**Six-axis arc welding robot arm: product brief**

**Who and why**
- Small fabrication shops that can't find enough welders for repeat MIG/MAG work on steel frames and brackets.
- Sold through dealers, who install and service it with common hand tools and a workshop hoist.
- 300 a year.

**What it is**
- A floor-mounted arm, ready to weld, with torch, wire feeder and wire spool on board. Control cabinet and welding source stand apart.

**Targets**
- Tool load 6 kg, torch included, its centre of mass up to 50 mm ahead of the tool face and 50 mm off its axis.
- Wrist-centre reach at least 1,300 mm from the first axis; swing at least 140° each way.
- Torch roll at least 300° each way. Its cable mustn't snag on fixtures.
- Main axes at least 130°/s, wrist axes at least 150°/s.
- Repeatability ±0.1 mm.
- At most 210 kg with a full spool.
- 350 A at 60% duty in a 40 °C room.
- Dust and spatter: wrist IP54, body IP40.
- The arm holds its pose when power fails; the three main axes stop safely if control is lost (ISO 10218-1).
- Spool changed without tools.

**Must fit**
- Pedestals with four M16 bolts on a 300 mm square.
- Our cabinet: six 220 V servo outputs, up to 1.5 kW each, and 24 V for brakes.
- ISO 544 S300 spools, 15 kg, 1.2 mm wire.
- The 350 A air-cooled torch: 36 mm pilot, four M4 on a 70 mm circle, 4 mm dowel at 35 mm radius. Its cable is 20 mm thick and needs a 25 mm passage.

**Cost**
- Works cost under €9,000, without cabinet and welding source.

## Design

**Reach, and what it costs the shoulder**

A straight arm loses one direction of movement, so 1,300 mm has to be a radius I reach with a bent elbow. I put J2 175 mm ahead of J1 and 450 up, make the lower arm 640 and the forearm 630, and set the forearm's line 180 above J3. Stretched, that gives 175 + 640 + √(630² + 180²) = 1,470 mm. Straightening needs J3 at 74° and it has 80°.

The tool face lies 131 mm beyond J5, so the load's centre is 181 mm out. At J2 the load alone asks 6 × 9.81 × (0.640 + 0.655 + 0.181) = 87 N m. With all the links I estimate 442 N m, to be tested. The largest motor the cabinet can drive, 1.5 kW and 6 N m, gives 6 × 121 × 0.8 = 581 N m through a 121:1 reducer. A 750 W motor would give 2.4 × 121 × 0.8 = 232 and can't hold the arm. J1 carries no weight about its axis, but gets the same set for acceleration.

That margin settles two layout questions. The full spool weighs 15.7 kg. On the elbow it would add 15.7 × 9.81 × 0.64 = 99 N m and leave J2 about 40 to spare. It goes on the turret. The feeder, about 3 kg, stays on the elbow, close to the torch, and a free conduit loop joins the two. The J3 motor and reducer weigh 7.9 kg together. A parallel link would bring them down to the shoulder and save 49 N m, but it costs rods, bearings and range behind the robot. J2 can afford the 49, so they sit on the elbow. J3 gives 2.4 × 81 × 0.8 = 155 N m against an estimated 135, which is my thinnest margin.

Repeatability picks the reducers. At 1,470 mm, 3 arc minutes of play in a planetary gearbox is 1.3 mm. I buy cycloidal units for J1 to J3 and strain-wave units for the wrist. Their own bearings carry the links, helped at J5 by a second bearing across the fork.

**A clear way for the torch cable**

Hung outside, the torch cable would catch on fixtures and wind round the wrist. I run it through J4, between the prongs of the forearm and out through the tool flange, nowhere under 25 mm. Concentric drive shafts round it would need a larger J4 reducer. The two 100 W wrist motors therefore lie across the forearm's root, and belts along the prongs take their drive forward.

J5 must hold 6 × 9.81 × 0.188 = 11 N m plus about 3 for the wrist itself; it has 0.32 × 80 × 0.7 = 18. J6 must turn about the cable, so its drive goes round it: a mitre pair, then 17:43 spur gears onto a reducer with a 30 mm bore. With the belt that makes 54:1 and 10 N m, against 6 × 9.81 × 0.05 = 3. The price of this layout is that J5 turns J6 slightly, and the control must correct it. J4's reducer has a 41 mm bore and is rated at 39 N m; I estimate a need of about 17. Two thin tubes line that bore. The torch cable lies in the inner one, and the four wrist leads wind in the 4.7 mm between them.

**Welding current round J1**

350 A at 60% is 350 × √0.6 = 271 A of heating current. Rubber cable of 50 mm² carries about 285 A for a 60 K rise, so it would warm by 54 K, to 94 °C in a 40 °C room; its rubber is good for 85. At 70 mm², about 355 A, the rise is 35 K. That cable is 16 mm thick, and it has to cross a joint that swings 165° each way.

A hollow J1 reducer would pass it, but costs more and pushes the motor off the axis. Instead the lines lie in two loops inside the base drum. Each turns over an 80 mm roller on a ring that the loops pull round at half the turret's speed, so the cables are laid down and lifted and don't slide. Round J1 the welding line is seven loose cores, 5.1 mm each, bent at 51 mm. A clamp in the base takes any pull before it reaches the sockets. On the turret a junction box splits the harness. The thick hose climbs inside the lower arm, and the welding cable runs outside it.

**Iron below, aluminium above**

Base and turret don't tilt, so they are iron: plain cast iron for the base, ductile for the turret, which takes J2's moment and the stop blows on its lug and teeth. J1's blow reaches the base too, through a steel block in its roof. The base floor is 20 mm thick because it alone carries the tilting moment from the central pedestal to the feet. The arm's mass lies about 0.75 m out, so J2's 1,500 N m peak also pushes the shoulder sideways, with up to 1,500 / 0.75 = 2 kN at a height of 450 mm. Together they tilt the base with 2,400 N m, which across the diagonal puts 2,400 / 0.424 = 5.7 kN on one floor bolt. Lower arm, elbow, forearm and wrist are A356. In iron they would weigh over two and a half times as much, and both J2 and the 210 kg limit would suffer.

At 300 a year and €9,000, pressure dies don't pay. The links are sand cast with 1.5° of draft and about 3 mm of stock on machined faces, and cores make the hose tunnel and grease rooms. The forearm covers are formed from ABS sheet for the same reason. Flat covers and brackets are laser cut; shafts and flanges are turned. Motors, reducers, bearings, belts, pulleys, mitre gears, feeder and torch are bought. A laminate disc, a ceramic dowel, shoulder bushes and acetal parts at feeder and spool keep welding voltage off the castings.

**Putting it together, and keeping it running**

The harness is clamped and looped in the base before the turret comes down, and the J1 output is bolted from below. J2, the lower arm and a bench-built elbow follow. The bare forearm is bolted to J4 with a long key between the prongs. The wrist goes into the fork and its shafts after it. Input gears are screwed to the J1 to J3 motors and come out with them. The encoder battery sits outside the connector plate under its own cover. To change a spool, you undo a knob, take off the cover and turn a hand nut; the brake setting stays.

**Check against the brief**

- Load 6 kg: J2, J4, J5 and J6 have margin on estimated weights; J3's is the thinnest, 13%. To be tested.
- Reach: met, 1,470 mm. Swing: met, 165°.
- Torch roll: met, 360° each way. After a short open stretch at the feeder, the cable runs inside the arm or between its prongs as far as the torch; its wear is to be tested.
- Speed: met. The slowest main axis is J2 at 149°/s, the slowest wrist axis J4 at 169.
- Repeatability: to be tested.
- Mass: met on estimate, 188 kg.
- 350 A at 60%: the rubber cable suffices by calculation, at 75 °C against 85. The cores in the closed base and the torch cable in its tubes aren't calculated; a heat run of both is to be done.
- IP54 and IP40: to be tested. For IP40 not even a 1 mm wire may enter, and base drum and turret stand 4 mm apart. A ring of wool felt, 5 mm thick and pressed to 4, is glued under the turret and runs on the drum's rim. It seals 22 mm in from the turret's edge, away from most spatter, and wool chars but doesn't melt.
- Power failure: every joint motor has a spring-applied brake; holding is to be tested.
- Stops: missed. J1 to J3 have buffers just beyond their ranges. They take only part of a full-speed blow, after which buffers and lugs need inspection. Before release, the stops must be made to take the whole blow at full load, and the model doesn't have such stops. To be worked out for each axis: the energy of arm, load and motor rotor at full speed, an absorber with the stroke to take it, and lugs, teeth, screws and a base roof that bear its force. Then to be tested against ISO 10218-1.
- Spool without tools: met. The case takes the 300 mm flange.
- Floor, torch and cabinet interfaces: met. Four 18 mm holes on a 300 mm square; 36 mm pilot, four M4 on 70 mm, 4 mm dowel at 35; six 220 V motors of 1.5 kW at most, with 24 V brakes.
- Hoist: two M12 seats on the turret take eyes rated at 340 kg each. The balance with the arm folded is to be tested.
- Hand tools: not fully shown. The screws take hex keys, but J4's need a long one, the zero notches a gauge key and J5's zero hole a 4 mm gauge pin. None of the three is in the model yet; all must come with the robot.
- Cost: not costed. Bought units, castings and shop hours must be priced against the €9,000 before release. Sand casting, formed covers, the solid-centre J1 reducer and standard motors serve it.

One more weak spot: with J2 fully back, the thick hose bends to about 46 mm by my estimate, and a longer hose wouldn't help. This stays open until I have the conduit maker's limit for repeated bending; if 46 mm is too tight, the gland on the junction box or the lower hose holder must move.

design.py (build123d, millimetres) builds the pieces and their assembly, and ends with product, the parts list, where each made piece names the folder of its shop programs. Its other words: bodies: what moves as one, the first standing still; joins: how the copies of a body hold; joints: a tree, each at 0 in the pose drawn; holds_by: the pair that keeps a setting, or hand, or load; couples: gears, screws, belts and cables; springs: their two ends; cables: drawn only; order: each copy with the way it comes from, and how far; show: about six seconds of the product at work; stands: false if it is held, hung or bolted down; mounted: what a wall, door or bench holds; in_place: wound, tied or threaded where it sits; yearly: how many are made in a year; spec: the ratings, loads, sizes and flows of such a product; drives: what moves each axis; tools: tool points with their payload. Part 1 of 5:

FILE: design.py
"""Six-axis arc welding robot, 6 kg, with hollow wrist, wire feeder, spool and torch. It faces -x."""

import math
from functools import cache
from typing import NamedTuple

from build123d import *


# ---------------------------------------------------------------- axes
SHOULDER_AHEAD = 175  # J1 to J2
SHOULDER_HEIGHT = 450
ARM_LENGTH = 640  # J2 to J3
ELBOW_RISE = 180  # J3 to the line of J4
FOREARM_LENGTH = 630  # from there to the wrist centre
ARM_LEAN = 18  # lower arm, back from upright
FOREARM_LIFT = 13  # forearm, above level
WRIST_DROOP = 59  # torch body, below the forearm's line
J2_RANGE = (-100, 70)  # back from upright
J3_RANGE = (-80, 80)  # up from square to the lower arm

SHOULDER = (-SHOULDER_AHEAD, SHOULDER_HEIGHT)
ARM = Pos(SHOULDER[0], 0, SHOULDER[1]) * Rot(0, ARM_LEAN, 0)
ELBOW = ARM * Pos(0, 0, ARM_LENGTH) * Rot(0, FOREARM_LIFT - ARM_LEAN, 0)
FOREARM = ELBOW * Pos(0, 0, ELBOW_RISE)
WRIST = FOREARM * Pos(-FOREARM_LENGTH, 0, 0) * Rot(0, -WRIST_DROOP, 0)

# ---------------------------------------------------------------- shop sizes
DRAFT = math.tan(math.radians(1.5))
STOCK = 3  # on machined faces of castings
PRINT = 30  # length of core prints
LEAD_IN = 0.5
EDGE_BREAK = 0.3  # on the cut edges of castings that a hand meets; milled, and too small to draw
RING_LEAD = (2.5, 20)  # length and angle of the lead-in that squeezes an O-ring
PRESS, SLIP = 0.01, 0.015  # bearing seats: one ring is tight (k5, M7), the other slides (H7)
# Pilots over 100 are finished with an end mill and not bored
DOWEL_PLAY = 0.03  # in the link; the pin is tight in the reducer
PITCH = {3: 0.5, 4: 0.7, 5: 0.8, 6: 1, 8: 1.25, 10: 1.5, 12: 1.75, 14: 2, 16: 2}  # ISO 261
TAP_DRILL = {3: 2.5, 4: 3.3, 5: 4.2, 6: 5, 8: 6.8, 10: 8.5, 12: 10.2}
CLEARANCE = {3: 3.4, 4: 4.5, 5: 5.5, 6: 6.6, 8: 9, 10: 11, 12: 13.5, 14: 15.5}  # ISO 273
COUNTERBORE = {3: 6.5, 4: 8, 5: 10, 6: 11, 8: 15, 10: 18, 14: 24}
CAP_HEAD = {3: (5.5, 2.5), 4: (7, 3), 5: (8.5, 4), 6: (10, 5), 8: (13, 6), 10: (16, 8), 12: (18, 10), 14: (21, 12)}  # ISO 4762: head, key
BUTTON_HEAD = {3: (5.7, 1.65, 2), 4: (7.6, 2.2, 2.5), 5: (9.5, 2.75, 3)}  # ISO 7380: head, height, key

# ---------------------------------------------------------------- features
WAYS = {"+X": (1, 0, 0), "-X": (-1, 0, 0), "+Y": (0, 1, 0), "-Y": (0, -1, 0), "+Z": (0, 0, 1), "-Z": (0, 0, -1)}
ABOVE = (Align.CENTER, Align.CENTER, Align.MIN)
BELOW = (Align.CENTER, Align.CENTER, Align.MAX)
CENTRE = [(0, 0)]
CUT = Mode.SUBTRACT


def across(axis, level):
    """The sketch plane across an axis at that level; its two coordinates are the other two, in the order x, y, z."""
    return {"X": Plane.YZ.offset(level), "Y": Plane.XZ.offset(-level), "Z": Plane.XY.offset(level)}[axis]


def seat(way, level, spot=(0, 0), turn=0):
    """The place of a part whose own z points that way."""
    plane = across(way[1], level)
    return Plane(plane.from_local_coords(spot), x_dir=plane.x_dir, z_dir=WAYS[way]).location * Rot(0, 0, turn)


def polar(radius, angle, centre=(0, 0)):
    return (centre[0] + radius * math.cos(math.radians(angle)), centre[1] + radius * math.sin(math.radians(angle)))


def ring(pcd, count, start=0, centre=(0, 0)):
    return [polar(pcd / 2, start + 360 * k / count, centre) for k in range(count)]


def grid(us, vs, centre=(0, 0)):
    return [(centre[0] + u, centre[1] + v) for u in us for v in vs]


def corners(points):
    """An anticlockwise polygon (u, v, corner radius) as the circles that it runs round; hollow corners get a negative radius."""
    circles = []
    for before, (u, v, r), after in zip(points[-1:] + points, points, points[1:] + points[:1]):
        a, b = (Vector(before[:2]) - Vector(u, v)).normalized(), (Vector(after[:2]) - Vector(u, v)).normalized()
        centre = Vector(u, v) + (a + b) * (r / abs(a.cross(b).Z))
        circles.append((centre.X, centre.Y, math.copysign(r, b.cross(a).Z)))
    return circles


def oblong(u0, u1, v0, v1, r):
    return corners([(u0, v0, r), (u1, v0, r), (u1, v1, r), (u0, v1, r)])


def arcs(circles, inset=0):
    """Start, middle, end and radius of each arc of the outline that runs anticlockwise round the circles."""
    circles = [(u, v, r - inset) for u, v, r in circles]
    normals = []
    for (u0, v0, r0), (u1, v1, r1) in zip(circles, circles[1:] + circles[:1]):
        normals.append(math.degrees(math.atan2(v1 - v0, u1 - u0) - math.acos((r0 - r1) / math.hypot(u1 - u0, v1 - v0))))
    runs = []
    for (u, v, r), enter, leave in zip(circles, normals[-1:] + normals, normals):
        swept = (leave - enter) % 360 if r > 0 else -((enter - leave) % 360)
        runs.append((*(polar(r, enter + swept * share, (u, v)) for share in (0, 0.5, 1)), r))
    return runs


def outline(circles, inset=0):
    runs, edges = arcs(circles, inset), []
    for (start, middle, end, _), following in zip(runs, runs[1:] + runs[:1]):
        edges += [Edge.make_three_point_arc(start, middle, end), Edge.make_line(end, following[0])]
    return Face(Wire(edges))


def slab(axis, circles, start, end, inset=0, mode=Mode.ADD):
    """The outline, extruded along an axis."""
    extrude(across(axis, start) * outline(circles, inset), amount=end - start, dir=WAYS["+" + axis], mode=mode)


def tapered(axis, circles, levels, mode=Mode.ADD):
    """The outline, lofted straight through (level, inset) pairs."""
    loft([across(axis, level) * outline(circles, inset) for level, inset in levels], ruled=True, mode=mode)


def drafted(axis, circles, start, parting, end, inset=0, mode=Mode.ADD):
    """The outline at the parting, with draft toward both ends."""
    tapered(axis, circles, [(level, inset + DRAFT * abs(level - parting)) for level in dict.fromkeys((start, parting, end))], mode)


def turned(points, way="+Z", spot=(0, 0), mode=Mode.ADD, arc=360):
    """A profile of (radius, level) or (radius, level, fillet), revolved about the axis through the spot."""
    with BuildSketch(Plane.XZ) as section:
        Polygon(*[p[:2] for p in points], align=None)
        for r, level, size in [p for p in points if len(p) == 3]:
            fillet(section.vertices().sort_by_distance((r, level))[0], size)
    place = seat(way, 0, spot)
    revolve((place * section.sketch).faces(), Axis(place.position, WAYS[way]), arc, mode=mode)


def rod(axis, spot, d, start, end, mode=Mode.ADD):
    extrude(across(axis, start) * Pos(spot) * Face(Wire.make_circle(d / 2)), amount=end - start, dir=WAYS["+" + axis], mode=mode)


def round_off(part, axis, level, radius):
    """Fillets the edges that lie in that level."""
    k = "XYZ".index(axis)
    fillet([e for e in part.edges() if all(abs(tuple(e @ t)[k] - level) < 1e-4 for t in (0, 0.3, 0.7))], radius)


class Bores(NamedTuple):
    """Like holes that open toward way, from a face at that level. kind: plain, through, reamed, seat (H7, with a lead-in), ring seat (with a lead-in for an O-ring),
    tapped or tapped through. fine: the pitch of a fine thread. frame: the one in which slanted holes are given."""

    way: str
    level: float
    spots: list
    d: float
    depth: float
    kind: str = "plain"
    fine: float = 0
    frame: Location = Pos()

    def places(self, lift=0):
        return [self.frame * seat(self.way, self.level, spot) * Pos(0, 0, lift) for spot in self.spots]

    def pitch(self):
        return self.fine or PITCH.get(self.d, 0)

    def tap_drill(self):
        return self.d - self.fine if self.fine else TAP_DRILL[self.d]

    def cut(self):
        r = self.d / 2
        wall = [(r, STOCK + 1), (r, -self.depth)]
        if self.kind.endswith("seat"):
            length, angle = RING_LEAD if self.kind == "ring seat" else (LEAD_IN, 45)
            mouth = r + length * math.tan(math.radians(angle))
            wall = [(mouth, STOCK + 1), (mouth, 0), (r, -length), (r, -self.depth)]
        if self.kind == "tapped":
            core, bottom = self.tap_drill() / 2, -self.depth - 3 * self.pitch()
            wall += [(core, -self.depth), (core, bottom), (0.01, bottom - 0.6 * core)]
        with BuildPart() as tool:
            turned([(0, STOCK + 1), *wall[: -1 if self.kind == "tapped" else None], (0, wall[-1][1])])
        add([place * tool.part for place in self.places()], mode=CUT)


PLUG_PITCH, PLUG_LENGTH, PLUG_PROUD = 1, 8, 2  # DIN 906 taper plugs; the last is how far one stands out when it is tight


def port(way, level, spots, d, frame=Pos()):
    """The thread in which a taper plug jams and seals. A narrower way goes on behind it."""
    return Bores(way, level, spots, d, PLUG_LENGTH, "tapped", PLUG_PITCH, frame)


NOTCH = (5, 4)  # width, depth


class Notch(NamedTuple):
    """Zero notch in the rim of a face that looks toward way. At a joint's zero a gauge key fits the notches of both links"""

    way: str
    level: float
    centre: tuple
    angle: float
    inner: float
    rim: float

    def circles(self):
        return [(*polar(r, self.angle, self.centre), NOTCH[0] / 2) for r in (self.inner + NOTCH[0] / 2, self.rim + NOTCH[0])]

    def levels(self):
        out = sum(WAYS[self.way])
        return self.level + out, self.level - out * NOTCH[1]

    def cut(self):
        slab(self.way[1], self.circles(), *self.levels(), mode=CUT)


def drill(holes):
    for bores in holes.values():
        bores.cut()


JOINT_GAP = (42, 45)  # between turret or elbow and the lower arm
ARM_LUG = (22, 30, 14)  # thickness, width, level of its tip
ARM_BUFFER = (25, 15)
ARM_BUFFER_LEVEL = 29
OVERRUN = 1.5  # degrees beyond the range
STOP_TOOTH = [(0, -30, 1), (36, -42, 1), (4, 14, 1.5), (0, 14, 1.5)]  # from the middle of the buffer's face: along the blow, outward


class JointStop(NamedTuple):
    """Hard stop of J2 or J3: a lug on the lower arm carries two buffers, which meet two teeth on the other link's drum"""

    hub: tuple  # in the lower arm
    radius: float
    angle: float
    swing: tuple  # of the lower arm against the drum

    def frame(self, centre, turn=0):
        return Pos(centre[0], 0, centre[1]) * Rot(0, self.angle + turn, 0) * Pos(0, 0, self.radius)

    def lug(self):
        half, width, tip = ARM_LUG[0] / 2 + STOCK, ARM_LUG[1], ARM_LUG[2]
        with BuildPart() as lug:
            drafted("Y", oblong(-half, half, 1 - width / 2, 1 + width / 2, 4), tip, JOINT_GAP[1] + 6, JOINT_GAP[1] + 6)
        return self.frame(self.hub) * lug.part

    def seats(self):
        """What is milled off the lug's two sides."""
        with BuildPart() as stock:
            with Locations(*[(way * (ARM_LUG[0] / 2 + STOCK), JOINT_GAP[1] - 1) for way in (-1, 1)]):
                Box(2 * STOCK, JOINT_GAP[1], 2 * ARM_LUG[1], align=(Align.CENTER, Align.MAX, Align.CENTER))
        return self.frame(self.hub) * stock.part

    def thread(self, way=1):
        return Bores("+X" if way > 0 else "-X", way * ARM_LUG[0] / 2, [(ARM_BUFFER_LEVEL, 0)], 8, ARM_LUG[0], "tapped through", frame=self.frame(self.hub))

    def teeth(self, centre):
        """Adds both teeth to the drum, and clears the buffers' way to them."""
        face = ARM_LUG[0] / 2 + ARM_BUFFER[1]
        for way, limit in zip((-1, 1), self.swing):
            with BuildPart() as tooth:
                drafted("Y", corners([(way * (face + u), v, size) for u, v, size in STOP_TOOTH][::way]), 0, 0, JOINT_GAP[0] - 1, -DRAFT * ARM_BUFFER_LEVEL)
            with BuildPart() as room:
                slab("Y", oblong(-face - 2, face + 2, -ARM_LUG[1] / 2, ARM_LUG[1], 2), ARM_LUG[2] - 2, JOINT_GAP[1] + 1)
            place = self.frame(centre, limit + way * OVERRUN)
            add(place * room.part, mode=CUT)
            add(place * tooth.part)


# ---------------------------------------------------------------- bought drive units inside
class Cycloid(NamedTuple):
    """Two-stage cycloidal reducer. z = 0 is the seat of its case; the output looks up."""

    od: float
    body: float
    pcd: float
    screw: int
    spigot: float
    flange: float
    length: float  # seat to output face
    output: float
    bolt: int
    bolts: list  # two groups of three
    dowel: int
    hub: float  # of the input gear
    motor_face: float  # behind the seat


class Servo(NamedTuple):
    """AC servo motor. z = 0 is its flange face; the shaft looks up and the sockets toward +x."""

    frame: float
    pilot: float
    pilot_length: float
    pcd: float
    screw: int
    screws: int
    flange: float
    shaft: float
    shaft_length: float
    key: float
    stator: float
    brake: float
    encoder: float


class StrainWave(NamedTuple):
    """Closed strain wave reducer on its own crossed roller bearing. z = 0 is the seat of its flange; the output looks up."""

    od: float
    pcd: float
    screw: int
    screws: int
    flange: tuple  # from, to
    body: float
    case: tuple  # from, to
    output: float
    face: float
    output_pcd: float
    output_screw: int
    output_screws: int
    bore: float
    input: float
    input_end: float
    input_pcd: float
    stub: tuple = ()  # diameter and length of a seat for a gear, beyond the input's end


RV60 = Cycloid(190, 160, 175, 8, 18, 24, 52, 135, 14, grid((-38, 38), (-27, 0, 27)), 10, 36, 80)
RV20 = Cycloid(145, 124, 135, 6, 16, 20, 46, 105, 10, grid((-29, 29), (-23, 0, 23)), 8, 30, 62)
CASE_SCREWS = 12
GREASE_SPOT, DOWEL_SPOT = (0, -36), (0, 36)  # in a cycloidal reducer's output
DOWEL_DEPTH = 10
DIAMOND_LAND = {8: 1.6, 10: 2.5}  # as DIN 6321 form C: the pilot centres the link, and the pin only clocks it
WAVE_DOWEL = (4, 6)  # diameter, depth in a strain wave reducer's output
SERVO130 = Servo(130, 110, 5, 145, 8, 4, 12, 22, 55, 6, 108, 42, 35)
SERVO80 = Servo(80, 70, 3, 90, 6, 4, 8, 19, 35, 6, 90, 36, 26)
SERVO60 = Servo(60, 50, 3, 70, 5, 4, 7, 14, 30, 5, 86, 34, 24)
SERVO40 = Servo(40, 30, 2.5, 46, 4, 2, 5, 8, 25, 0, 56, 30, 19)
WAVE4 = StrainWave(115, 102, 4, 12, (0, 9), 90, (-27.5, 16), 76, 21, 57, 4, 12, 41, 68, -33.5, 61)
WAVE5 = StrainWave(79, 71, 3, 8, (-6, 0), 62, (-7, 25), 48, 29, 26, 4, 6, 0, 8, -29, 0)
WAVE6 = StrainWave(92, 83, 3, 8, (0, 12), 68, (-14, 17), 60, 21, 48, 4, 6, 30, 38, -18.5, 0, (35, 9))


def case_ring(unit, centre=(0, 0)):
    return ring(unit.pcd, CASE_SCREWS, 15, centre)


def motor_ring(motor, centre=(0, 0)):
    return ring(motor.pcd, motor.screws, 45, centre)


def wave_ring(unit, centre=(0, 0)):
    return ring(unit.pcd, unit.screws, 180 / unit.screws, centre)


def output_ring(unit):
    return ring(unit.output_pcd, unit.output_screws, 180 / unit.output_screws)


def wave_dowel(unit, way, level, depth):
    """The hole in a link for the pin that clocks it on the reducer's output."""
    return Bores(way, level, [(unit.output_pcd / 2, 0)], WAVE_DOWEL[0] + DOWEL_PLAY, depth)


# ---------------------------------------------------------------- base
DRUM_R = 155
BASE_HEIGHT = 140
BASE_WALL = 7
BASE_FLOOR = 20  # carries the whole tilting moment from the pedestal to the feet
BASE_PARTING = 12
BASE_RELIEF = 3  # the drum clears the floor
ANCHOR_SQUARE = 300  # four M16 floor bolts
FOOT_REACH = 240
FOOT_HEIGHT = 22
FOOT = corners([(130, -48, 5), (FOOT_REACH, -33, 16), (FOOT_REACH, 33, 16), (130, 48, 5)])
FOOT_RIB = corners([(135, 10, 2), (236, 10, 2), (214, 26, 4), (135, 58, 2)])
FOOT_RIB_SIDE = 30
FRONT_PAD = oblong(-DRUM_R - 7, -DRUM_R + 15, -24, 24, 4)
BOX_FRONT = 160  # inside
BOX_END = 303
BOX_HALF = 108
BOX_TOP = 132
PEDESTAL_R = 80
DECK = 90  # the J1 reducer stands on it
DECK_UNDER = 72
STOP_X = 197
STOP_FOOT = (40, 76, 18)  # sunk in the box's roof, so that the blow doesn't shear its screws
STOP_PAD = BOX_TOP + 3
STOP_SEAT = STOP_PAD - STOP_FOOT[2]
STOP_BOSS = 100  # underside of the roof there
STOP_SPOTS = [(0, -27), (0, 27)]
STOP_POCKET = oblong(STOP_X - STOP_FOOT[0] / 2, STOP_X + STOP_FOOT[0] / 2, -STOP_FOOT[1] / 2, STOP_FOOT[1] / 2, 7)
J1_ZERO = 150  # where its notches lie; the gauge key is forked there, and goes over and under the drum's seal
J1_BOLTS = [(v, u) for u, v in RV60.bolts]  # turned so that the opening looks toward the connector box
J1_NIPPLE = [(-GREASE_SPOT[1], 0)]  # under the deck; a tube brings the grease from the connector plate
GREASE_LEVEL = 32  # where that tube passes the pedestal's wall, under the rollers
CARRIER_SEAT = (150, 73)  # diameter and level of the step on which the loop carrier turns
BOX_FLOOR = BASE_PARTING + 9
RING_FLOOR = BASE_RELIEF + BASE_FLOOR
ANCHOR_X, ANCHOR_SCREWS = 176, (-56, 56)  # of the clamp that holds the harness on the box's floor
CLAMPING_SPOTS = ring(352, 4, 45)  # location holes in the feet
PLATE_SPOTS = grid((-98, 0, 98), (22, 122))
EARTH_SPOT = (-76, 60)

BASE_HOLES = dict(
    anchor_seats=Bores("+Z", FOOT_HEIGHT, grid(*[(-ANCHOR_SQUARE / 2, ANCHOR_SQUARE / 2)] * 2), 34, 2),
    anchors=Bores("+Z", FOOT_HEIGHT - 2, grid(*[(-ANCHOR_SQUARE / 2, ANCHOR_SQUARE / 2)] * 2), 18, FOOT_HEIGHT - 2, "through"),
    location=Bores("+Z", FOOT_HEIGHT, CLAMPING_SPOTS, 8, FOOT_HEIGHT - BASE_RELIEF, "through"),
    pilot=Bores("+Z", DECK + 5, CENTRE, RV60.output, 5, "seat"),
    bolt_seats=Bores("-Z", DECK_UNDER, J1_BOLTS, COUNTERBORE[RV60.bolt], 3),
    bolts=Bores("+Z", DECK, J1_BOLTS, CLEARANCE[RV60.bolt], DECK - DECK_UNDER - 3, "through"),
    grease=Bores("-Z", DECK_UNDER, J1_NIPPLE, 8, DECK - DECK_UNDER, "tapped through"),
    grease_way=Bores("+X", PEDESTAL_R + 4, [(0, GREASE_LEVEL)], 8, 20, "through"),
    clamp=Bores("-Z", BASE_PARTING, [(ANCHOR_X, y) for y in ANCHOR_SCREWS], CLEARANCE[6], BOX_FLOOR - BASE_PARTING, "through"),
    dowel=Bores("+Z", DECK, [(-DOWEL_SPOT[1], 0)], RV60.dowel + DOWEL_PLAY, DOWEL_DEPTH + 0.5),
    zero=Notch("+Z", BASE_HEIGHT, (0, 0), J1_ZERO, DRUM_R - 8, DRUM_R),  # not through the wall
    stop=Bores("+Z", STOP_SEAT, [(STOP_X + u, v) for u, v in STOP_SPOTS], 10, STOP_SEAT - STOP_BOSS, "tapped through"),
    plate=Bores("+X", BOX_END, PLATE_SPOTS, 5, 10, "tapped"),
    earth=Bores("+X", BOX_FRONT, [EARTH_SPOT], 5, 10, "tapped"),
)


@cache
def base_outside():
    top = BASE_HEIGHT + STOCK
    rim = DRUM_R - DRAFT * (top - BASE_PARTING)
    with BuildPart() as foot:
        drafted("Z", FOOT, BASE_RELIEF + 1, BASE_PARTING, FOOT_HEIGHT)
        round_off(foot, "Z", FOOT_HEIGHT, 3)
        for side in (-1, 1):
            with BuildPart() as rib:
                slab("Y", FOOT_RIB, side * FOOT_RIB_SIDE - 8, side * FOOT_RIB_SIDE + 8)
                tapered("Z", oblong(125, 220, side * FOOT_RIB_SIDE - 6, side * FOOT_RIB_SIDE + 6, 5), [(14, 0), (60, 2.5)], Mode.INTERSECT)
        turned([(0, -STOCK), (23, -STOCK), (25, BASE_RELIEF + 2), (0, BASE_RELIEF + 2)], spot=(ANCHOR_SQUARE / math.sqrt(2), 0))
    with BuildPart() as box:
        drafted("Z", oblong(100, BOX_END + 2 + DRAFT * BOX_TOP, -BOX_HALF - 2, BOX_HALF + 2, 9), BASE_PARTING, BASE_PARTING, BOX_TOP)
        round_off(box, "Z", BOX_TOP, 4)
        drafted("Z", STOP_POCKET, BOX_TOP - 2, BOX_TOP - 2, STOP_PAD + STOCK, -8)
    with BuildPart() as base:
        turned([(0, BASE_RELIEF), (DRUM_R - 0.3, BASE_RELIEF, 2), (DRUM_R, BASE_PARTING), (rim, top), (0, top)])
        add(box.part)
        with PolarLocations(0, 4, 45):
            add(foot.part)
        drafted("Z", FRONT_PAD, BASE_RELIEF + 1, BASE_PARTING, FOOT_HEIGHT + 4)
        # the ring in which the harness loops, round the pedestal
        turned([(0, top), (0, DECK + STOCK), (RV60.output / 2 - 4, DECK + STOCK), (RV60.output / 2 - 3, DECK + 5 + STOCK), (PEDESTAL_R - 2, DECK + 5 + STOCK), (PEDESTAL_R + 1, RING_FLOOR, 12), (rim - BASE_WALL - 2.5, RING_FLOOR, 6), (rim - BASE_WALL, top)], mode=CUT)
    return base.part


@cache
def base_cores():
    with BuildPart() as hollow:
        turned([(0, -PRINT), (PEDESTAL_R - 11, -PRINT), (PEDESTAL_R - 15, DECK_UNDER, 6), (0, DECK_UNDER)])
    with BuildPart() as room:
        slab("X", oblong(-BOX_HALF + 9, BOX_HALF - 9, BOX_FLOOR, BOX_TOP - 11, 8), BOX_FRONT, BOX_END - 16)
        slab("X", oblong(-BOX_HALF + 17, BOX_HALF - 17, BASE_PARTING + 17, BOX_TOP - 17, 10), 200, BOX_END + 2 * PRINT)
        slab("X", oblong(-66, 66, RING_FLOOR, STOP_BOSS, 8), 105, 200)
        slab("Z", oblong(BOX_FRONT - 20, STOP_X + 34, -52, 52, 10), STOP_BOSS, BOX_TOP, mode=CUT)
    return [hollow.part, room.part]


def make_base():
    with BuildPart() as base:
        add(base_outside())
        add(base_cores(), mode=CUT)
        slab("Z", oblong(-250, 320, -250, 250, 1), -10, 0, mode=CUT)
        rod("Z", (0, 0), 2 * DRUM_R + 10, BASE_HEIGHT, BASE_HEIGHT + 10, CUT)
        rod("Z", (0, 0), 2 * PEDESTAL_R + 10, DECK + 5, DECK + 15, CUT)
        turned([(CARRIER_SEAT[0] / 2, CARRIER_SEAT[1]), (PEDESTAL_R + 5, CARRIER_SEAT[1]), (PEDESTAL_R + 5, DECK + 6), (CARRIER_SEAT[0] / 2, DECK + 6)], mode=CUT)
        slab("Z", STOP_POCKET, STOP_PAD, STOP_PAD + 10, -12, CUT)
        slab("Z", STOP_POCKET, STOP_SEAT, STOP_PAD, mode=CUT)
        slab("X", oblong(-120, 120, 0, 140, 1), BOX_END, BOX_END + 20, mode=CUT)
        drill(BASE_HOLES)
    return base.part


# ---------------------------------------------------------------- turret
TABLE_R = 174
TABLE_UNDER = 144
TABLE_TOP = 170.5  # at the parting
DRUM_SEAL = (290, 340, TABLE_UNDER - BASE_HEIGHT)  # felt ring, drawn as pressed; it also spans the harness ways' flares, which reach out past the drum's rim
J1_SEAT = DECK + RV60.length
J1_MOTOR = J1_SEAT + RV60.motor_face
TOWER_R = 92
BOSS_R = 151
BOSS_TOP = 214
SHROUD_R = 110
SHROUD_SLOPE = 31  # its edge falls to the rear
SHROUD_HEIGHT = 346  # at the axis
SHOULDER_R = 105
LINK_FACE = 62  # the lower arm's two faces that the J2 and J3 outputs bear on
J2_SEAT = LINK_FACE - RV60.length
J2_MOTOR = J2_SEAT - RV60.motor_face
J2_FLANGE = 14
SHOULDER_FACE = J2_MOTOR + J2_FLANGE
NECK = corners([(-158, 160, 4), (-60, 160, 4), (-76, 440, 4), (-256, 392, 4), (-163, 198, 40)])
NECK_POCKET = corners([(-230, 186, 6), (-146, 186, 6), (-146, 336, 8), (-300, 336, 6)])
NECK_WALL = 13
STOP_LUG = oblong(-198, -160, TABLE_UNDER + 1, TABLE_TOP - 4, 4)
STOP_HALF = 12
SPOOL_LUG = oblong(36, 76, 196, 296, 12)
SPOOL_FACE = -146
SPOOL_SPOTS = [(56, 238), (56, 270)]
BOX_SEAT = 166  # of the junction box's feet
BOX_SPOTS = [(-30, 130), (92, 124), (148, 40)]
WELD_CABLE, POWER_CABLE, ENCODER_CABLE, GAS_HOSE, FEEDER_LEAD = 16, 14, 13, 6, 6
WELD_SECTION = 70  # mm2 of copper in the welding cable
# The two ways through the table: place, diameter, and each cable's diameter and place in it
POWER_WAY = ((95, 85), 40, [(POWER_CABLE, (-10.5, 1.5)), (WELD_CABLE, (4, 9.5))])
SIGNAL_WAY = ((63, 109), 30, [(ENCODER_CABLE, (4.5, 4.5)), (GAS_HOSE, (0.5, -10)), (FEEDER_LEAD, (-6, -4))])
HARNESS_WAYS = (POWER_WAY, SIGNAL_WAY)
HARNESS_FLARE = 10  # each way is that much wider and as deep from below, for the cables' bends
HARNESS_COLLAR = 2  # of its bush, shut in under the junction box
# Two M12 eyes (DIN 580, 340 kg each) go in here for transport only, with the lower arm 20 degrees forward and the forearm folded down
LIFTING_SEATS = [((SHOULDER[0], -27), SHOULDER_HEIGHT + SHOULDER_R - 2), ((132, -46), BOSS_TOP - 1)]  # place, level
LIFTING_FACES = [(31, 2), (40, 4)]  # diameter and depth of their spot faces
LIFTING_PAD = 32  # under the rear eye, whose ring, 54 across, turns clear of the shroud as it is screwed in
LIFTING_BOSS = (30, 36)  # diameter, depth
FEED_RIB = 26  # ties the rear boss to the tower, which feeds it as it freezes
J2_FLANGE_SPOTS = ring(170, 6)
J2_FLANGE_SPIGOT = 130
TABLE_SPOTS = ring(328, 4, 30)  # location holes
J1_OUTLET, J1_OUTLET_TURN = (SHROUD_R, [(0, 190)]), Rot(0, 0, 135)  # old grease leaves here
SHROUD_END, SHROUD_RIGHT = -62, 345  # of the shroud on the right, which stops short of the junction box
NECK_RIB = (-158, -146, 74, 300)  # front, back, how far its foot stands out to the right, top
J2_STOP = JointStop((0, 0), SHOULDER_R + 16, -32, J2_RANGE)

TURRET_HOLES = dict(
    location=Bores("+Z", TABLE_TOP - 1, TABLE_SPOTS, 8, TABLE_TOP - TABLE_UNDER + 1, "through"),
    j1_spigot=Bores("-Z", J1_SEAT, CENTRE, RV60.body, RV60.spigot + 1, "ring seat"),
    j1_pilot=Bores("+Z", J1_MOTOR, CENTRE, SERVO130.pilot, 16),
    j1_case=Bores("-Z", J1_SEAT, case_ring(RV60), RV60.screw, 18, "tapped"),
    j1_motor=Bores("+Z", J1_MOTOR, motor_ring(SERVO130), SERVO130.screw, 18, "tapped"),
    outlet=port("+X", *J1_OUTLET, 10, J1_OUTLET_TURN),
    outlet_way=Bores("+X", *J1_OUTLET, 8, 44, "through", frame=J1_OUTLET_TURN),
    box_seats=Bores("+Z", BOX_SEAT + 4, BOX_SPOTS, 28, 4),
    **{f"harness_seat{k}": Bores("+Z", BOX_SEAT + 4, [spot], d + 12, 4) for k, (spot, d, _) in enumerate(HARNESS_WAYS)},
    box=Bores("+Z", BOX_SEAT, BOX_SPOTS, 6, 13, "tapped"),
    **{f"harness{k}": Bores("+Z", BOX_SEAT, [spot], d, BOX_SEAT - TABLE_UNDER) for k, (spot, d, _) in enumerate(HARNESS_WAYS)},
    **{f"harness_collar{k}": Bores("+Z", BOX_SEAT, [spot], d + 2 * HARNESS_COLLAR + 1.5, HARNESS_COLLAR) for k, (spot, d, _) in enumerate(HARNESS_WAYS)},
    **{f"harness_flare{k}": Bores("-Z", J1_SEAT, [spot], d + 2 * HARNESS_FLARE, TABLE_UNDER - J1_SEAT + HARNESS_FLARE) for k, (spot, d, _) in enumerate(HARNESS_WAYS)},
    **{f"eye_seat{k}": Bores("+Z", level + depth, [spot], d, depth) for k, ((spot, level), (d, depth)) in enumerate(zip(LIFTING_SEATS, LIFTING_FACES))},
    **{f"eye{k}": Bores("+Z", level, [spot], 12, 22, "tapped") for k, (spot, level) in enumerate(LIFTING_SEATS)},
    j1_zero=Notch("-Z", TABLE_UNDER, (0, 0), J1_ZERO, DRUM_R, TABLE_R),
    j2_zero=Notch("+Y", JOINT_GAP[0], SHOULDER, 180, SHOULDER_R - 6, SHOULDER_R),
    j2_well=Bores("+Y", JOINT_GAP[0], [SHOULDER], RV60.od + 2, JOINT_GAP[0] - J2_SEAT),
    j2_spigot=Bores("+Y", J2_SEAT, [SHOULDER], RV60.body, RV60.spigot + 1, "ring seat"),
    j2_case=Bores("+Y", J2_SEAT, case_ring(RV60, SHOULDER), RV60.screw, 18, "tapped"),
    j2_pilot=Bores("-Y", SHOULDER_FACE, [SHOULDER], J2_FLANGE_SPIGOT, 16),
    j2_flange=Bores("-Y", SHOULDER_FACE, [(SHOULDER[0] + u, SHOULDER[1] + v) for u, v in J2_FLANGE_SPOTS], 8, 16, "tapped"),
    spool=Bores("-Y", SPOOL_FACE, SPOOL_SPOTS, 10, 20, "tapped"),
)


def joint_room(unit, seat_level, face, pilot, spot):
    """The core of a joint's drum: well, spigot seat, grease room and pilot, each with its stock, and a print at both ends."""
    well, spigot, low = unit.od / 2 + 1 - STOCK, unit.body / 2 - STOCK, seat_level - unit.spigot - 1
    turned([(0, JOINT_GAP[0] + PRINT), (well, JOINT_GAP[0] + PRINT), (well, seat_level + STOCK), (spigot, seat_level + STOCK), (spigot, low + STOCK), (spigot - 4, low + STOCK), (spigot - 4, face + 15, 4), (pilot / 2 - STOCK, face + 15), (pilot / 2 - STOCK, face - PRINT), (0, face - PRINT)], "+Y", spot)


def leaning(profile, level, side):
    """One half of a turned shape, tipped so that its top has draft from the parting."""
    with BuildPart() as whole:
        turned(profile)
    with BuildPart() as half:
        add(whole.part.rotate(Axis((0, 0, level), (1, 0, 0)), -1.2 * side))
        split(bisect_by=Plane.XZ, keep=Keep.TOP if side < 0 else Keep.BOTTOM)
    return half.part


@cache
def turret_outside():
    near, far = SHOULDER_FACE - STOCK, JOINT_GAP[0] + STOCK
    with BuildPart() as shroud:
        turned([(0, 190), (SHROUD_R, 190), (SHROUD_R, 430), (0, 430)])
        split(bisect_by=Plane(Pos(0, 0, SHROUD_HEIGHT) * Rot(2, SHROUD_SLOPE, 0)), keep=Keep.BOTTOM)
        add(leaning([(0, 160), (BOSS_R + 3, 160), (BOSS_R, BOSS_TOP, 9), (0, BOSS_TOP + 6)], BOSS_TOP, -1))
        split(bisect_by=Plane.XZ, keep=Keep.TOP)
    with BuildPart() as cheek:
        rod("Z", (0, 0), 2 * SHROUD_R, TABLE_TOP - 6, SHROUD_RIGHT + 2)
        drafted("Y", oblong(-130, SHROUD_END, TABLE_UNDER, SHROUD_RIGHT, 12), JOINT_GAP[0] - 4, JOINT_GAP[0] - 4, SHROUD_R, mode=Mode.INTERSECT)
    with BuildPart() as rib:
        front, back, foot, top = NECK_RIB
        slab("X", corners([(34, 160, 1), (foot + 2, 160, 1), (JOINT_GAP[0] - 2, top, 1), (34, top, 1)]), front - 2, back + 2)
        drafted("Y", oblong(front, back, TABLE_UNDER, top + 20, 2), 30, 30, foot + 5, mode=Mode.INTERSECT)
    with BuildPart() as pad:  # it runs on to the parting, so that the pattern draws
        ((x, y), level), r = LIFTING_SEATS[1], LIFTING_PAD / 2
        top = level + LIFTING_FACES[1][1]
        slab("Z", [(x, y, r), (x, 0, r - DRAFT * y)], TABLE_TOP - 6, top + 1)
        drafted("Y", oblong(TOWER_R, TABLE_R, TABLE_UNDER, top, 4), y - LIFTING_PAD, 0, 0, mode=Mode.INTERSECT)
    with BuildPart() as turret:
        add([leaning([(0, TABLE_UNDER - 1), (TABLE_R, TABLE_UNDER - 1), (TABLE_R, TABLE_TOP, 3), (0, TABLE_TOP)], TABLE_TOP, side) for side in (-1, 1)])
        split(bisect_by=across("Z", TABLE_UNDER), keep=Keep.TOP)
        rod("Z", (0, 0), 2 * TOWER_R, TABLE_UNDER, J1_MOTOR + STOCK)
        rod("Z", (0, 0), RV60.od + 8, J1_SEAT - STOCK, TABLE_UNDER + 1)
        add(shroud.part)
        drafted("Y", NECK, SHOULDER_FACE + 1, 0, JOINT_GAP[0] - 1)
        turned([(0, near), (SHOULDER_R - 1.5, near), (SHOULDER_R, 0), (SHOULDER_R - 1.2, far), (0, far)], "+Y", SHOULDER)
        drafted("Y", STOP_LUG, -STOP_HALF, 0, STOP_HALF)
        drafted("Y", SPOOL_LUG, SPOOL_FACE, -80, -80)
        add([cheek.part, rib.part, pad.part])
        J2_STOP.teeth(SHOULDER)
    return turret.part


def lifting_boss(number):
    spot, level = LIFTING_SEATS[number]
    rod("Z", spot, LIFTING_BOSS[0], level - LIFTING_BOSS[1], level, CUT)


@cache
def turret_cores():
    spigot, roof = RV60.body / 2 - STOCK, J1_SEAT + RV60.spigot + 1
    with BuildPart() as lightening:
        turned([(RV60.od / 2 + 8, 130), (BOSS_R - 8, 130), (BOSS_R - 10, BOSS_TOP - 11, 6), (RV60.od / 2 + 8, BOSS_TOP - 11, 6)])
        split(bisect_by=Plane.XZ.offset(10), keep=Keep.TOP)
        slab("Y", SPOOL_LUG, -170, -80, 6, CUT)
        slab("Y", NECK, SHOULDER_FACE - 2, 0, mode=CUT)
        lifting_boss(1)
        spot, level = LIFTING_SEATS[1]
        slab("Z", [(0, 0, FEED_RIB / 2), (*spot, FEED_RIB / 2)], level - LIFTING_BOSS[1], level, mode=CUT)
    with BuildPart() as under:
        turned([(0, TABLE_UNDER - PRINT), (TABLE_R + 8, TABLE_UNDER - PRINT), (TABLE_R + 8, TABLE_UNDER), (RV60.od / 2 + 4, TABLE_UNDER), (RV60.od / 2 + 4, J1_SEAT - STOCK), (spigot, J1_SEAT - STOCK), (spigot, roof - STOCK), (spigot - 4, roof - STOCK), (spigot - 4, roof + 14), (spigot - 14, J1_MOTOR - 14), (SERVO130.pilot / 2 - STOCK, J1_MOTOR - 14), (SERVO130.pilot / 2 - STOCK, J1_MOTOR + STOCK), (0, J1_MOTOR + STOCK)])
        add(lightening.part)
    with BuildPart() as bay:  # round the J1 motor, and between the neck's walls
        rod("Z", (0, 0), 2 * (SHROUD_R - 10), J1_MOTOR + STOCK, 470)
        slab("Z", oblong(-133, -60, SHOULDER_FACE + NECK_WALL, JOINT_GAP[0] - NECK_WALL, 8), J1_MOTOR + STOCK, 400)
        rod("Y", SHOULDER, 2 * SHOULDER_R, -120, 120, CUT)
    with BuildPart() as pocket:
        slab("Y", NECK_POCKET, SHOULDER_FACE + NECK_WALL, JOINT_GAP[0] - NECK_WALL)
    with BuildPart() as drum:
        joint_room(RV60, J2_SEAT, SHOULDER_FACE, J2_FLANGE_SPIGOT, SHOULDER)
        lifting_boss(0)
    return [under.part, bay.part, pocket.part, drum.part]


def make_turret():
    with BuildPart() as turret:
        add(turret_outside())
        for core in turret_cores():
            add(core, mode=CUT)
        rod("Z", (0, 0), RV60.od + 20, J1_SEAT - 10, J1_SEAT, CUT)
        rod("Z", (0, 0), 2 * TOWER_R - 2, J1_MOTOR, J1_MOTOR + STOCK + 1, CUT)
        rod("Y", SHOULDER, 2 * SHOULDER_R + 2, JOINT_GAP[0], JOINT_GAP[0] + 10, CUT)
        rod("Y", SHOULDER, 2 * SHOULDER_R + 2, -SHROUD_R, SHOULDER_FACE, CUT)
        drill(TURRET_HOLES)
    return turret.part


# ---------------------------------------------------------------- lower arm: origin on J2, z toward J3
ARM_HUBS = (102, 78)
ARM_OUTLINE = [(0, 0, ARM_HUBS[0]), (400, 130, -314), (-900, 330, 989), (0, ARM_LENGTH, ARM_HUBS[1]), (-262, 520, -207), (-1500, 400, -1446)]
ARM_PARTING = 61
ARM_SIDE = 116  # where the walls turn into the ridge
ARM_RIDGE = 146
ARM_WALL = 7
ARM_ROWS = [(40, -89, 88, 0, 58), (130, -79, 82, 1, 59), (230, -63, 81, 2, 60), (330, -55, 83, 2, 60), (430, -52, 81, -1, 57), (520, -52, 76, -12, 46), (612, -60, 70, -28, 30)]  # z, front, rear, ridge from, to
ARM_DISHES = [((0, 0), 88, 85), ((0, ARM_LENGTH), 66, 82)]  # centre, radius, floor
ARM_BOLT_SEAT = 77
OUTPUT_WASHER, J3_WASHER = (15, 24, 2.5), (10.5, 20, 2)  # ISO 7092 and ISO 7089, hardened: bare heads would sink into the aluminium
ARM_POCKETS = [
    corners([(14, 128, 5), (62, 290, 20), (14, 456, 5), (-34, 290, 20)]),
    corners([(-66, 106, 7), (2, 120, 7), (-45, 280, 3)]),
    corners([(28, 118, 7), (74, 104, 7), (75, 280, 3)]),
    corners([(-44, 300, 3), (2, 462, 10), (2, 546, 7), (-43, 556, 7)]),
    corners([(76, 300, 3), (67, 560, 7), (16, 546, 7), (27, 462, 10)]),
]
ARM_POCKET_DEPTH = 4
CLAMP_SPOTS = [(30, 128), (11, 556)]
CLAMP_SPAN = 36
HOLDER_SEAT = ARM_RIDGE - ARM_WALL - 4  # a pad in the tunnel's roof under each clamp, for the hose's holder
J3_STOP = JointStop((0, ARM_LENGTH), 98, 163, (-J3_RANGE[1], -J3_RANGE[0]))
ARM_STOPS = (J2_STOP, J3_STOP)
GATE_FLAT = ARM_HUBS[0] - 2  # where the gate is milled off
ARM_CLAMPING = [*ring(152, 2, 45), *ring(118, 2, 50, (0, ARM_LENGTH))]  # bolt it down for machining

ARM_HOLES = dict(
    j2_pilot=Bores("-Y", LINK_FACE - 5, CENTRE, RV60.output, 5, "seat"),
    j3_pilot=Bores("-Y", LINK_FACE - 5, [(0, ARM_LENGTH)], RV20.output, 5, "seat"),
    j2_seats=Bores("+Y", ARM_DISHES[0][2], RV60.bolts, OUTPUT_WASHER[1] + 1, ARM_DISHES[0][2] - ARM_BOLT_SEAT),
    j3_seats=Bores("+Y", ARM_DISHES[1][2], [(u, v + ARM_LENGTH) for u, v in RV20.bolts], J3_WASHER[1] + 1, ARM_DISHES[1][2] - ARM_BOLT_SEAT),
    j2_bolts=Bores("+Y", ARM_BOLT_SEAT, RV60.bolts, CLEARANCE[RV60.bolt], ARM_BOLT_SEAT - LINK_FACE, "through"),
    j3_bolts=Bores("+Y", ARM_BOLT_SEAT, [(u, v + ARM_LENGTH) for u, v in RV20.bolts], CLEARANCE[RV20.bolt], ARM_BOLT_SEAT - LINK_FACE, "through"),
    j2_drain=port("+Y", ARM_DISHES[0][2], CENTRE, 10),
    j3_drain=port("+Y", ARM_DISHES[1][2], [(0, ARM_LENGTH)], 10),
    drain_ways=Bores("+Y", ARM_DISHES[0][2], [(0, 0), (0, ARM_LENGTH)], 8, ARM_DISHES[0][2] - LINK_FACE, "through"),
    j2_grease=Bores("+Y", ARM_DISHES[0][2], [GREASE_SPOT], 8, ARM_DISHES[0][2] - LINK_FACE, "tapped through"),
    j3_grease=Bores("+Y", ARM_DISHES[1][2], [(GREASE_SPOT[0], ARM_LENGTH + GREASE_SPOT[1])], 8, ARM_DISHES[1][2] - LINK_FACE, "tapped through"),
    j2_dowel=Bores("-Y", LINK_FACE, [DOWEL_SPOT], RV60.dowel + DOWEL_PLAY, DOWEL_DEPTH + 0.5),
    j3_dowel=Bores("-Y", LINK_FACE, [(DOWEL_SPOT[0], ARM_LENGTH + DOWEL_SPOT[1])], RV20.dowel + DOWEL_PLAY, DOWEL_DEPTH + 0.5),
    j2_zero=Notch("-Y", JOINT_GAP[1], (0, 0), 180, ARM_HUBS[0] - 8, ARM_HUBS[0]),
    j3_zero=Notch("-Y", JOINT_GAP[1], (0, ARM_LENGTH), 0, ARM_HUBS[1] - 8, ARM_HUBS[1]),
    location=Bores("-Y", LINK_FACE - 5, ARM_CLAMPING, 8, ARM_DISHES[0][2] - LINK_FACE + 5, "through"),
    clamps=Bores("+Y", ARM_RIDGE, [p for spot in CLAMP_SPOTS for p in grid((-CLAMP_SPAN / 2, CLAMP_SPAN / 2), (0,), spot)], CLEARANCE[5], ARM_RIDGE - HOLDER_SEAT, "through"),
    j2_buffers=J2_STOP.thread(),
    j3_buffers=J3_STOP.thread(),
)


@cache
def arm_outside():
    with BuildPart() as arm:
        drafted("Y", ARM_OUTLINE, JOINT_GAP[1], ARM_PARTING, ARM_SIDE)
        round_off(arm, "Y", ARM_SIDE, 7)
        round_off(arm, "Y", JOINT_GAP[1], 3)
        loft([across("Z", z) * outline(corners([(front + 11, 100, 1), (rear - 8, 100, 1), (rear - 6, ARM_SIDE - 2, 4), (b, ARM_RIDGE, 8), (a, ARM_RIDGE, 12), (front + 9, ARM_SIDE - 2, 4)])) for z, front, rear, a, b in ARM_ROWS])
        for spot, r, floor in ARM_DISHES:
            turned([(0, floor), (r - 2, floor, 5), (r, ARM_RIDGE + 10), (0, ARM_RIDGE + 10)], "+Y", spot, CUT)
        for spot, unit in (((0, 0), RV60), ((0, ARM_LENGTH), RV20)):  # room for the reducer's body
            low, pilot = LINK_FACE - 5, unit.output / 2
            turned([(0, 40), (unit.body / 2 + 4, 40), (unit.body / 2 + 3, low, 2), (pilot - 2.2, low), (pilot - 2.4, LINK_FACE - 2), (0, LINK_FACE - 2)], "+Y", spot, CUT)
        for pocket in ARM_POCKETS:
            tapered("Y", pocket, [(JOINT_GAP[1] - 1, -0.4), (JOINT_GAP[1] + ARM_POCKET_DEPTH, 1.6)], CUT)
        add([stop.lug() for stop in ARM_STOPS])
    return arm.part


@cache
def arm_cores():
    """The tunnel for the hose, open into both dishes."""
    floor, roof, wall = JOINT_GAP[1] + ARM_POCKET_DEPTH + ARM_WALL, ARM_RIDGE - ARM_WALL, ARM_WALL
    with BuildPart() as tunnel:
        loft([across("Z", z) * outline(corners([(front + wall, floor, 6), (rear - wall + 4, floor, 6), (rear - wall - 2, ARM_SIDE - 10, 12), (b - 5, roof, 6), (a + 4, roof, 8), (front + wall + 4, ARM_SIDE - 12, 12)])) for z, front, rear, a, b in ARM_ROWS])
        for spot, r, level in ARM_DISHES:
            turned([(0, 40), (r + 8, 40), (r + 6, level + 6, 3), (0, level + 6)], "+Y", spot, CUT)
        for x, z in CLAMP_SPOTS:
            slab("Y", oblong(x - 50, x + 50, z - 12, z + 12, 2), HOLDER_SEAT, ARM_RIDGE, mode=CUT)
    return [tunnel.part]

def make_lower_arm():
    with BuildPart() as arm:
        add(arm_outside())
        add(arm_cores(), mode=CUT)
        slab("Y", oblong(GATE_FLAT, GATE_FLAT + 10, -30, 30, 1), JOINT_GAP[1], ARM_PARTING + 20, mode=CUT)
        add([stop.seats() for stop in ARM_STOPS], mode=CUT)
        drill(ARM_HOLES)
    return arm.part


# ---------------------------------------------------------------- elbow: origin on J3, x along J4
ELBOW_HUB_R = 82
J3_SEAT = LINK_FACE - RV20.length
J3_MOTOR = J3_SEAT - RV20.motor_face
J3_FLANGE = 12
ELBOW_FACE = J3_MOTOR + J3_FLANGE
J3_FLANGE_SPOTS = ring(124, 6)
J3_FLANGE_SPIGOT = 104
SHELF = 100  # carries the feeder
WEB = corners([(-56, -54, 4), (78, -10, 4), (86, SHELF + STOCK, 4), (-2, SHELF + STOCK, 2), (-8, SHELF - 2, 4), (-60, SHELF - 2, 2), (-60, 112, 2), (-186, 112, 4)])
WEB_POCKET = corners([(-150, 6, 6), (-90, 6, 6), (-72, 60, 12), (-112, 84, 8), (-230, 84, 6)])
J4_AXIS = (0, ELBOW_RISE)
BLOCK_HALF = 66
BLOCK_REAR = -42
BLOCK = corners([(-198, 88, 8), (BLOCK_REAR - 3, 96, 3), (BLOCK_REAR - 3, 108, 3), (BLOCK_REAR + 5, 116, 3), (BLOCK_REAR + 5, 254, 6), (-198, 254, 8)])
SIDE_BOX = corners([(-192, 82, 14), (-172, 64, 14), (-138, 64, 14), (-86, 170, 14), (-86, 258, 7), (-192, 258, 7)])
SIDE_FACE = 108
SIDE_SPOTS = [(-186, 252), (-92, 252), (-92, 176), (-155, 70), (-186, 150)]
BELT_CASE_FRONT = -112
BELT_CASE = corners([(-154, ELBOW_RISE - 44, 6), (-136, ELBOW_RISE - 62, 6), (-30, ELBOW_RISE - 65, 2), (-30, ELBOW_RISE + 65, 2), (-136, ELBOW_RISE + 62, 6), (-154, ELBOW_RISE + 44, 6)])
BELT_ROOM = corners([(-146, ELBOW_RISE - 40, 10), (-132, ELBOW_RISE - 54, 10), (55, ELBOW_RISE - 54, 12), (55, ELBOW_RISE + 54, 12), (-132, ELBOW_RISE + 54, 10), (-146, ELBOW_RISE + 40, 10)])
REAR_SPOTS = grid((-126, -35, 52), (-58.5, 58.5), J4_AXIS)
NOSE_R = 72
NOSE_FACE = -234
J4_SEAT = -219
J4_FACE = J4_SEAT - WAVE4.face
J4_WALL = (-118, -103)  # carries the rear bearing and the motor plate
J4_BEARING = J4_WALL[0] + 4
THIN_BEARING = (50, 65, 7)
THIN_JOURNAL = (THIN_BEARING[0] + PRESS) / 2
FLOAT = 0.5  # of its outer ring along the seat: the reducer's own bearing locates the axis
BELT_PITCH = 5  # T5 belts
BELT_WIDTH = 10
J4_BELT = (22, 44, 76)  # teeth of the motor's pulley, the driven pulley and the belt
J5_BELT = (20, 20, 120)
J6_BELT = (28, 20, 142)


def pitch_radius(teeth):
    return teeth * BELT_PITCH / (2 * math.pi)


def centres(belt):
    """The distance between a belt's pulleys."""
    r1, r2 = pitch_radius(belt[0]), pitch_radius(belt[1])
    straight = belt[2] * BELT_PITCH - math.pi * (r1 + r2)
    return (straight + math.sqrt(straight**2 - 8 * (r1 - r2) ** 2)) / 4


J4_MOTOR_SPOT = (-centres(J4_BELT), ELBOW_RISE)
J4_PLATE = 10
J4_PLATE_OUTLINE = corners([(-36, -37, 2), (-25, -48, 2), (40, -48, 4), (40, 48, 4), (-25, 48, 2), (-36, 37, 2)])  # shuts the motor's window over the whole travel
J4_BELT_LEVEL = -86.5
J4_PLATE_SPOTS = grid((-14, 20), (-41, 41))
J4_JACKS = [(J4_WALL[1] + J4_PLATE / 2, ELBOW_RISE + v) for v in (-14, 14)]
J4_ACCESS = (255, [(J4_BELT_LEVEL + 10, 0)])  # to the driven pulley's set screw
HOSE_SPOT = (-146, 140)
LEAD_SPOT = (-165, 122)
LEAD_HOLE = 24
BLOCK_WALL = 8
WRIST_LEAD_WAY = (38, ELBOW_RISE - 37)
WRIST_SOCKET_PITCH = 33  # of the socket in it, where the wrist's leads are unplugged
BRACKET_SPOTS = grid((50, 72), (-17, 25))
EYE_SPOT = (16, -14)

ELBOW_HOLES = dict(
    j3_well=Bores("+Y", JOINT_GAP[0], CENTRE, RV20.od + 2, JOINT_GAP[0] - J3_SEAT),
    j3_spigot=Bores("+Y", J3_SEAT, CENTRE, RV20.body, RV20.spigot + 1, "ring seat"),
    j3_case=Bores("+Y", J3_SEAT, case_ring(RV20), RV20.screw, 14, "tapped"),
    side=Bores("+Y", SIDE_FACE, SIDE_SPOTS, 4, 9, "tapped"),
    j3_pilot=Bores("-Y", ELBOW_FACE, CENTRE, J3_FLANGE_SPIGOT, 16, "seat"),
    j3_flange=Bores("-Y", ELBOW_FACE, J3_FLANGE_SPOTS, 6, 12, "tapped"),
    jack_seats=Bores("-Y", -154, J4_JACKS, 10, 3),
    jacks=Bores("-Y", -151, J4_JACKS, CLEARANCE[4], 5, "through"),
    leads=Bores("-Y", -BLOCK_HALF, [LEAD_SPOT], LEAD_HOLE, 10, "through"),
    j4_well=Bores("-X", NOSE_FACE, [J4_AXIS], WAVE4.od + 2, J4_SEAT - NOSE_FACE),
    j4_seat=Bores("-X", J4_SEAT, [J4_AXIS], WAVE4.body, 31, "seat"),
    j4_case=Bores("-X", J4_SEAT, wave_ring(WAVE4, J4_AXIS), WAVE4.screw, 10, "tapped"),
    bearing=Bores("-X", J4_WALL[0], [J4_AXIS], THIN_BEARING[1] + SLIP, J4_BEARING + THIN_BEARING[2] + FLOAT - J4_WALL[0]),
    plate=Bores("+X", J4_WALL[1], [(J4_MOTOR_SPOT[0] + u, J4_MOTOR_SPOT[1] + v) for u, v in J4_PLATE_SPOTS], 5, J4_WALL[1] - J4_WALL[0], "tapped through"),
    socket=Bores("+X", J4_WALL[1], ring(WRIST_SOCKET_PITCH, 2, 45, WRIST_LEAD_WAY), 3, 7, "tapped"),
    j3_zero=Notch("+Y", JOINT_GAP[0], (0, 0), 0, ELBOW_HUB_R - 6, ELBOW_HUB_R),
    j4_zero=Notch("-X", NOSE_FACE, J4_AXIS, 90, NOSE_R - 10, NOSE_R),
    rear=Bores("+X", BLOCK_REAR, REAR_SPOTS, 4, 9, "tapped"),
    bracket=Bores("+Z", SHELF, BRACKET_SPOTS, 8, 16, "tapped"),
    access=port("+Z", *J4_ACCESS, 10),
    access_way=Bores("+Z", *J4_ACCESS, 8, 21, "through"),
    eye=Bores("+Z", SHELF, [EYE_SPOT], 6, 13, "tapped"),
)
J4_WINDOW = oblong(J4_MOTOR_SPOT[0] - 33, J4_MOTOR_SPOT[0] + 35, ELBOW_RISE - 33, ELBOW_RISE + 33, 5)


@cache
def elbow_outside():
    near, far = ELBOW_FACE - STOCK, JOINT_GAP[0] + STOCK
    with BuildPart() as block:
        drafted("Y", BLOCK, -BLOCK_HALF, 0, BLOCK_HALF, -0.8)
        round_off(block, "Y", -BLOCK_HALF, 5)
        round_off(block, "Y", BLOCK_HALF, 5)
    with BuildPart() as case:
        slab("X", BELT_CASE, BELT_CASE_FRONT - 5, BLOCK_REAR + 10)
        drafted("Y", oblong(BELT_CASE_FRONT - 2.5, BLOCK_REAR + 6, 100, 260, 6), -160, 0, 0, mode=Mode.INTERSECT)
        split(bisect_by=across("Y", -20), keep=Keep.TOP)
    with BuildPart() as web:
        drafted("Y", WEB, ELBOW_FACE + 2, 0, JOINT_GAP[0] - 2)
    with BuildPart() as elbow:
        turned([(0, near), (ELBOW_HUB_R - 1, near), (ELBOW_HUB_R, 0), (ELBOW_HUB_R - 1.2, far), (0, far)], "+Y")
        add([web.part, block.part, case.part])
        drafted("Y", SIDE_BOX, 0, 0, SIDE_FACE + STOCK, -2.8)
        turned([(0, NOSE_FACE - 5.5), (NOSE_R, NOSE_FACE - 2.5), (NOSE_R, -214), (NOSE_R - 3, -210), (NOSE_R - 3, -190), (0, -190)], "+X", J4_AXIS)
        J3_STOP.teeth((0, 0))
    return elbow.part


@cache
def elbow_cores():
    with BuildPart() as side:
        slab("Y", SIDE_BOX, 40, SIDE_FACE + PRINT, 5)
        for spot in SIDE_SPOTS:
            rod("Y", spot, 12, 30, SIDE_FACE + STOCK, CUT)
        slab("X", oblong(30, 60, 100, WRIST_LEAD_WAY[1] + 20, 5), J4_WALL[0] + 2, -80, mode=CUT)  # the wall goes on round the wrist's socket
    with BuildPart() as room:
        slab("Y", oblong(-189, J4_WALL[0], 104, 245, 10), -BLOCK_HALF + BLOCK_WALL, BLOCK_HALF - BLOCK_WALL)
        add(side.part)
        turned([(0, NOSE_FACE - PRINT), (WAVE4.od / 2 - 2, NOSE_FACE - PRINT), (WAVE4.od / 2 - 2, J4_SEAT - STOCK), (WAVE4.body / 2 - STOCK, J4_SEAT - STOCK), (WAVE4.body / 2 - STOCK, -180), (33.5, -180), (33.5, J4_WALL[0]), (30, J4_WALL[0] + 3.5), (30, -80), (0, -80)], "+X", J4_AXIS)
        slab("X", BELT_ROOM, J4_WALL[1] + 2, BLOCK_REAR + PRINT)
        slab("X", J4_WINDOW, BELT_CASE_FRONT - PRINT, -80)
        rod("X", WRIST_LEAD_WAY, 24, J4_WALL[0] - 5, -80)
    with BuildPart() as pocket:
        slab("Y", WEB_POCKET, ELBOW_FACE + 14, JOINT_GAP[0] - 14)
    with BuildPart() as drum:
        joint_room(RV20, J3_SEAT, ELBOW_FACE, J3_FLANGE_SPIGOT, (0, 0))
    return [room.part, pocket.part, drum.part]


def make_elbow():
    with BuildPart() as elbow:
        add(elbow_outside())
        for core in elbow_cores():
            add(core, mode=CUT)
        rod("Y", (0, 0), 2 * ELBOW_HUB_R + 2, JOINT_GAP[0], JOINT_GAP[0] + 10, CUT)
        rod("Y", (0, 0), 2 * ELBOW_HUB_R + 2, ELBOW_FACE - 10, ELBOW_FACE, CUT)
        slab("Y", SIDE_BOX, SIDE_FACE, SIDE_FACE + 10, -5, CUT)
        rod("X", J4_AXIS, 2 * NOSE_R + 4, NOSE_FACE - 10, NOSE_FACE, CUT)
        slab("X", oblong(-160, 80, SHELF + 6, 270, 1), BLOCK_REAR, BLOCK_REAR + 10, mode=CUT)
        slab("Z", oblong(-20, 110, -50, 50, 1), SHELF, SHELF + 5, mode=CUT)
        slab("X", BELT_ROOM, J4_WALL[1], J4_WALL[1] + 2, mode=CUT)
        drill(ELBOW_HOLES)
    return elbow.part


# ---------------------------------------------------------------- forearm: origin on J4, above J3
J5_AXIS = (-FOREARM_LENGTH, 0)
PRONG_R = 52
PRONG_INNER = 47
PRONG_OUTER = 66
COVER = [(*J5_AXIS, PRONG_R), (-578, -66, -30), (-320, -483, -500), (-303, 34, 16), (-312, 80, 25), (-365, -295, 400), (-591, 78, -31)]
COVER_RIM = 10
COVER_TOP = 88
COVER_SPOTS = [(-677, 0), (-622, 46), (-622, -46), (-470, 86), (-470, -1), (-320, 100), (-306, 22.5)]
ROOT_R = 66
ROOT_BACK = NOSE_FACE - 3
ROOT_FRONT = -253
SKIRT_ROWS = [(-248, 62, -63, 58, 60), (-300, 62, -55, 60, 50), (-370, 62, -33, 60, 30), (-450, 62, -20, 55, 16), (-520, 62, -25, 44, 14), (-585, 62, -40, 30, 12), (-628, 62, -47, 30, 10)]  # x, half width, bottom, top, bottom radius
CEILING = 32  # of the channel for the torch cable
FORK = -486
BELT_FLOOR = 58
PLATE_SEAT = 56
J5_SEAT = 53
MOTOR_HEIGHT = 60
J5_MOTOR_SPOT = (J5_AXIS[0] + math.sqrt(centres(J5_BELT) ** 2 - MOTOR_HEIGHT**2), MOTOR_HEIGHT)
J6_MOTOR_SPOT = (J5_AXIS[0] + math.sqrt(centres(J6_BELT) ** 2 - MOTOR_HEIGHT**2), MOTOR_HEIGHT)
MOTOR_BAY = ((J5_MOTOR_SPOT[0] + J6_MOTOR_SPOT[0]) / 2, MOTOR_HEIGHT)
WRIST_PLATE = (132, 50, 4.76)
WRIST_PLATE_SPOTS = grid((-60, 60), (-15, 15))
PLATE_POCKET = oblong(MOTOR_BAY[0] - 67.5, MOTOR_BAY[0] + 67.5, MOTOR_HEIGHT - 26, MOTOR_HEIGHT + 26, 7)
MOTOR_WINDOW = oblong(MOTOR_BAY[0] - 55, MOTOR_BAY[0] + 55, MOTOR_HEIGHT - 22, MOTOR_HEIGHT + 22, 3)
J5_BEARING = -PRONG_INNER - 3
TORCH_CABLE, CABLE_BORE = 20, 25  # its way is nowhere narrower, so that its end fittings pass
J4_TUBE = (38.1, 0.9)  # guard tube: diameter, wall
TORCH_TUBE = (26.9, 0.9)  # stands still inside it; the wrist's leads lie between the two
WRIST_LEAD = 4
LEAD_CIRCLE = (J4_TUBE[0] - 2 * J4_TUBE[1] + TORCH_TUBE[0]) / 4  # radius
LEAD_ANGLES = (45, 75, 105, 135)
MOTOR_LEADS_SPOT = (-304, -6)  # where they go up into the motors' room
MOTOR_LEADS = [(WRIST_LEAD, spot) for spot in ((-3, 7), (3, 2), (-3, -2), (3, -7))]
MOTOR_FLOOR = (CEILING + 0.7, CEILING + 7)  # its two faces there
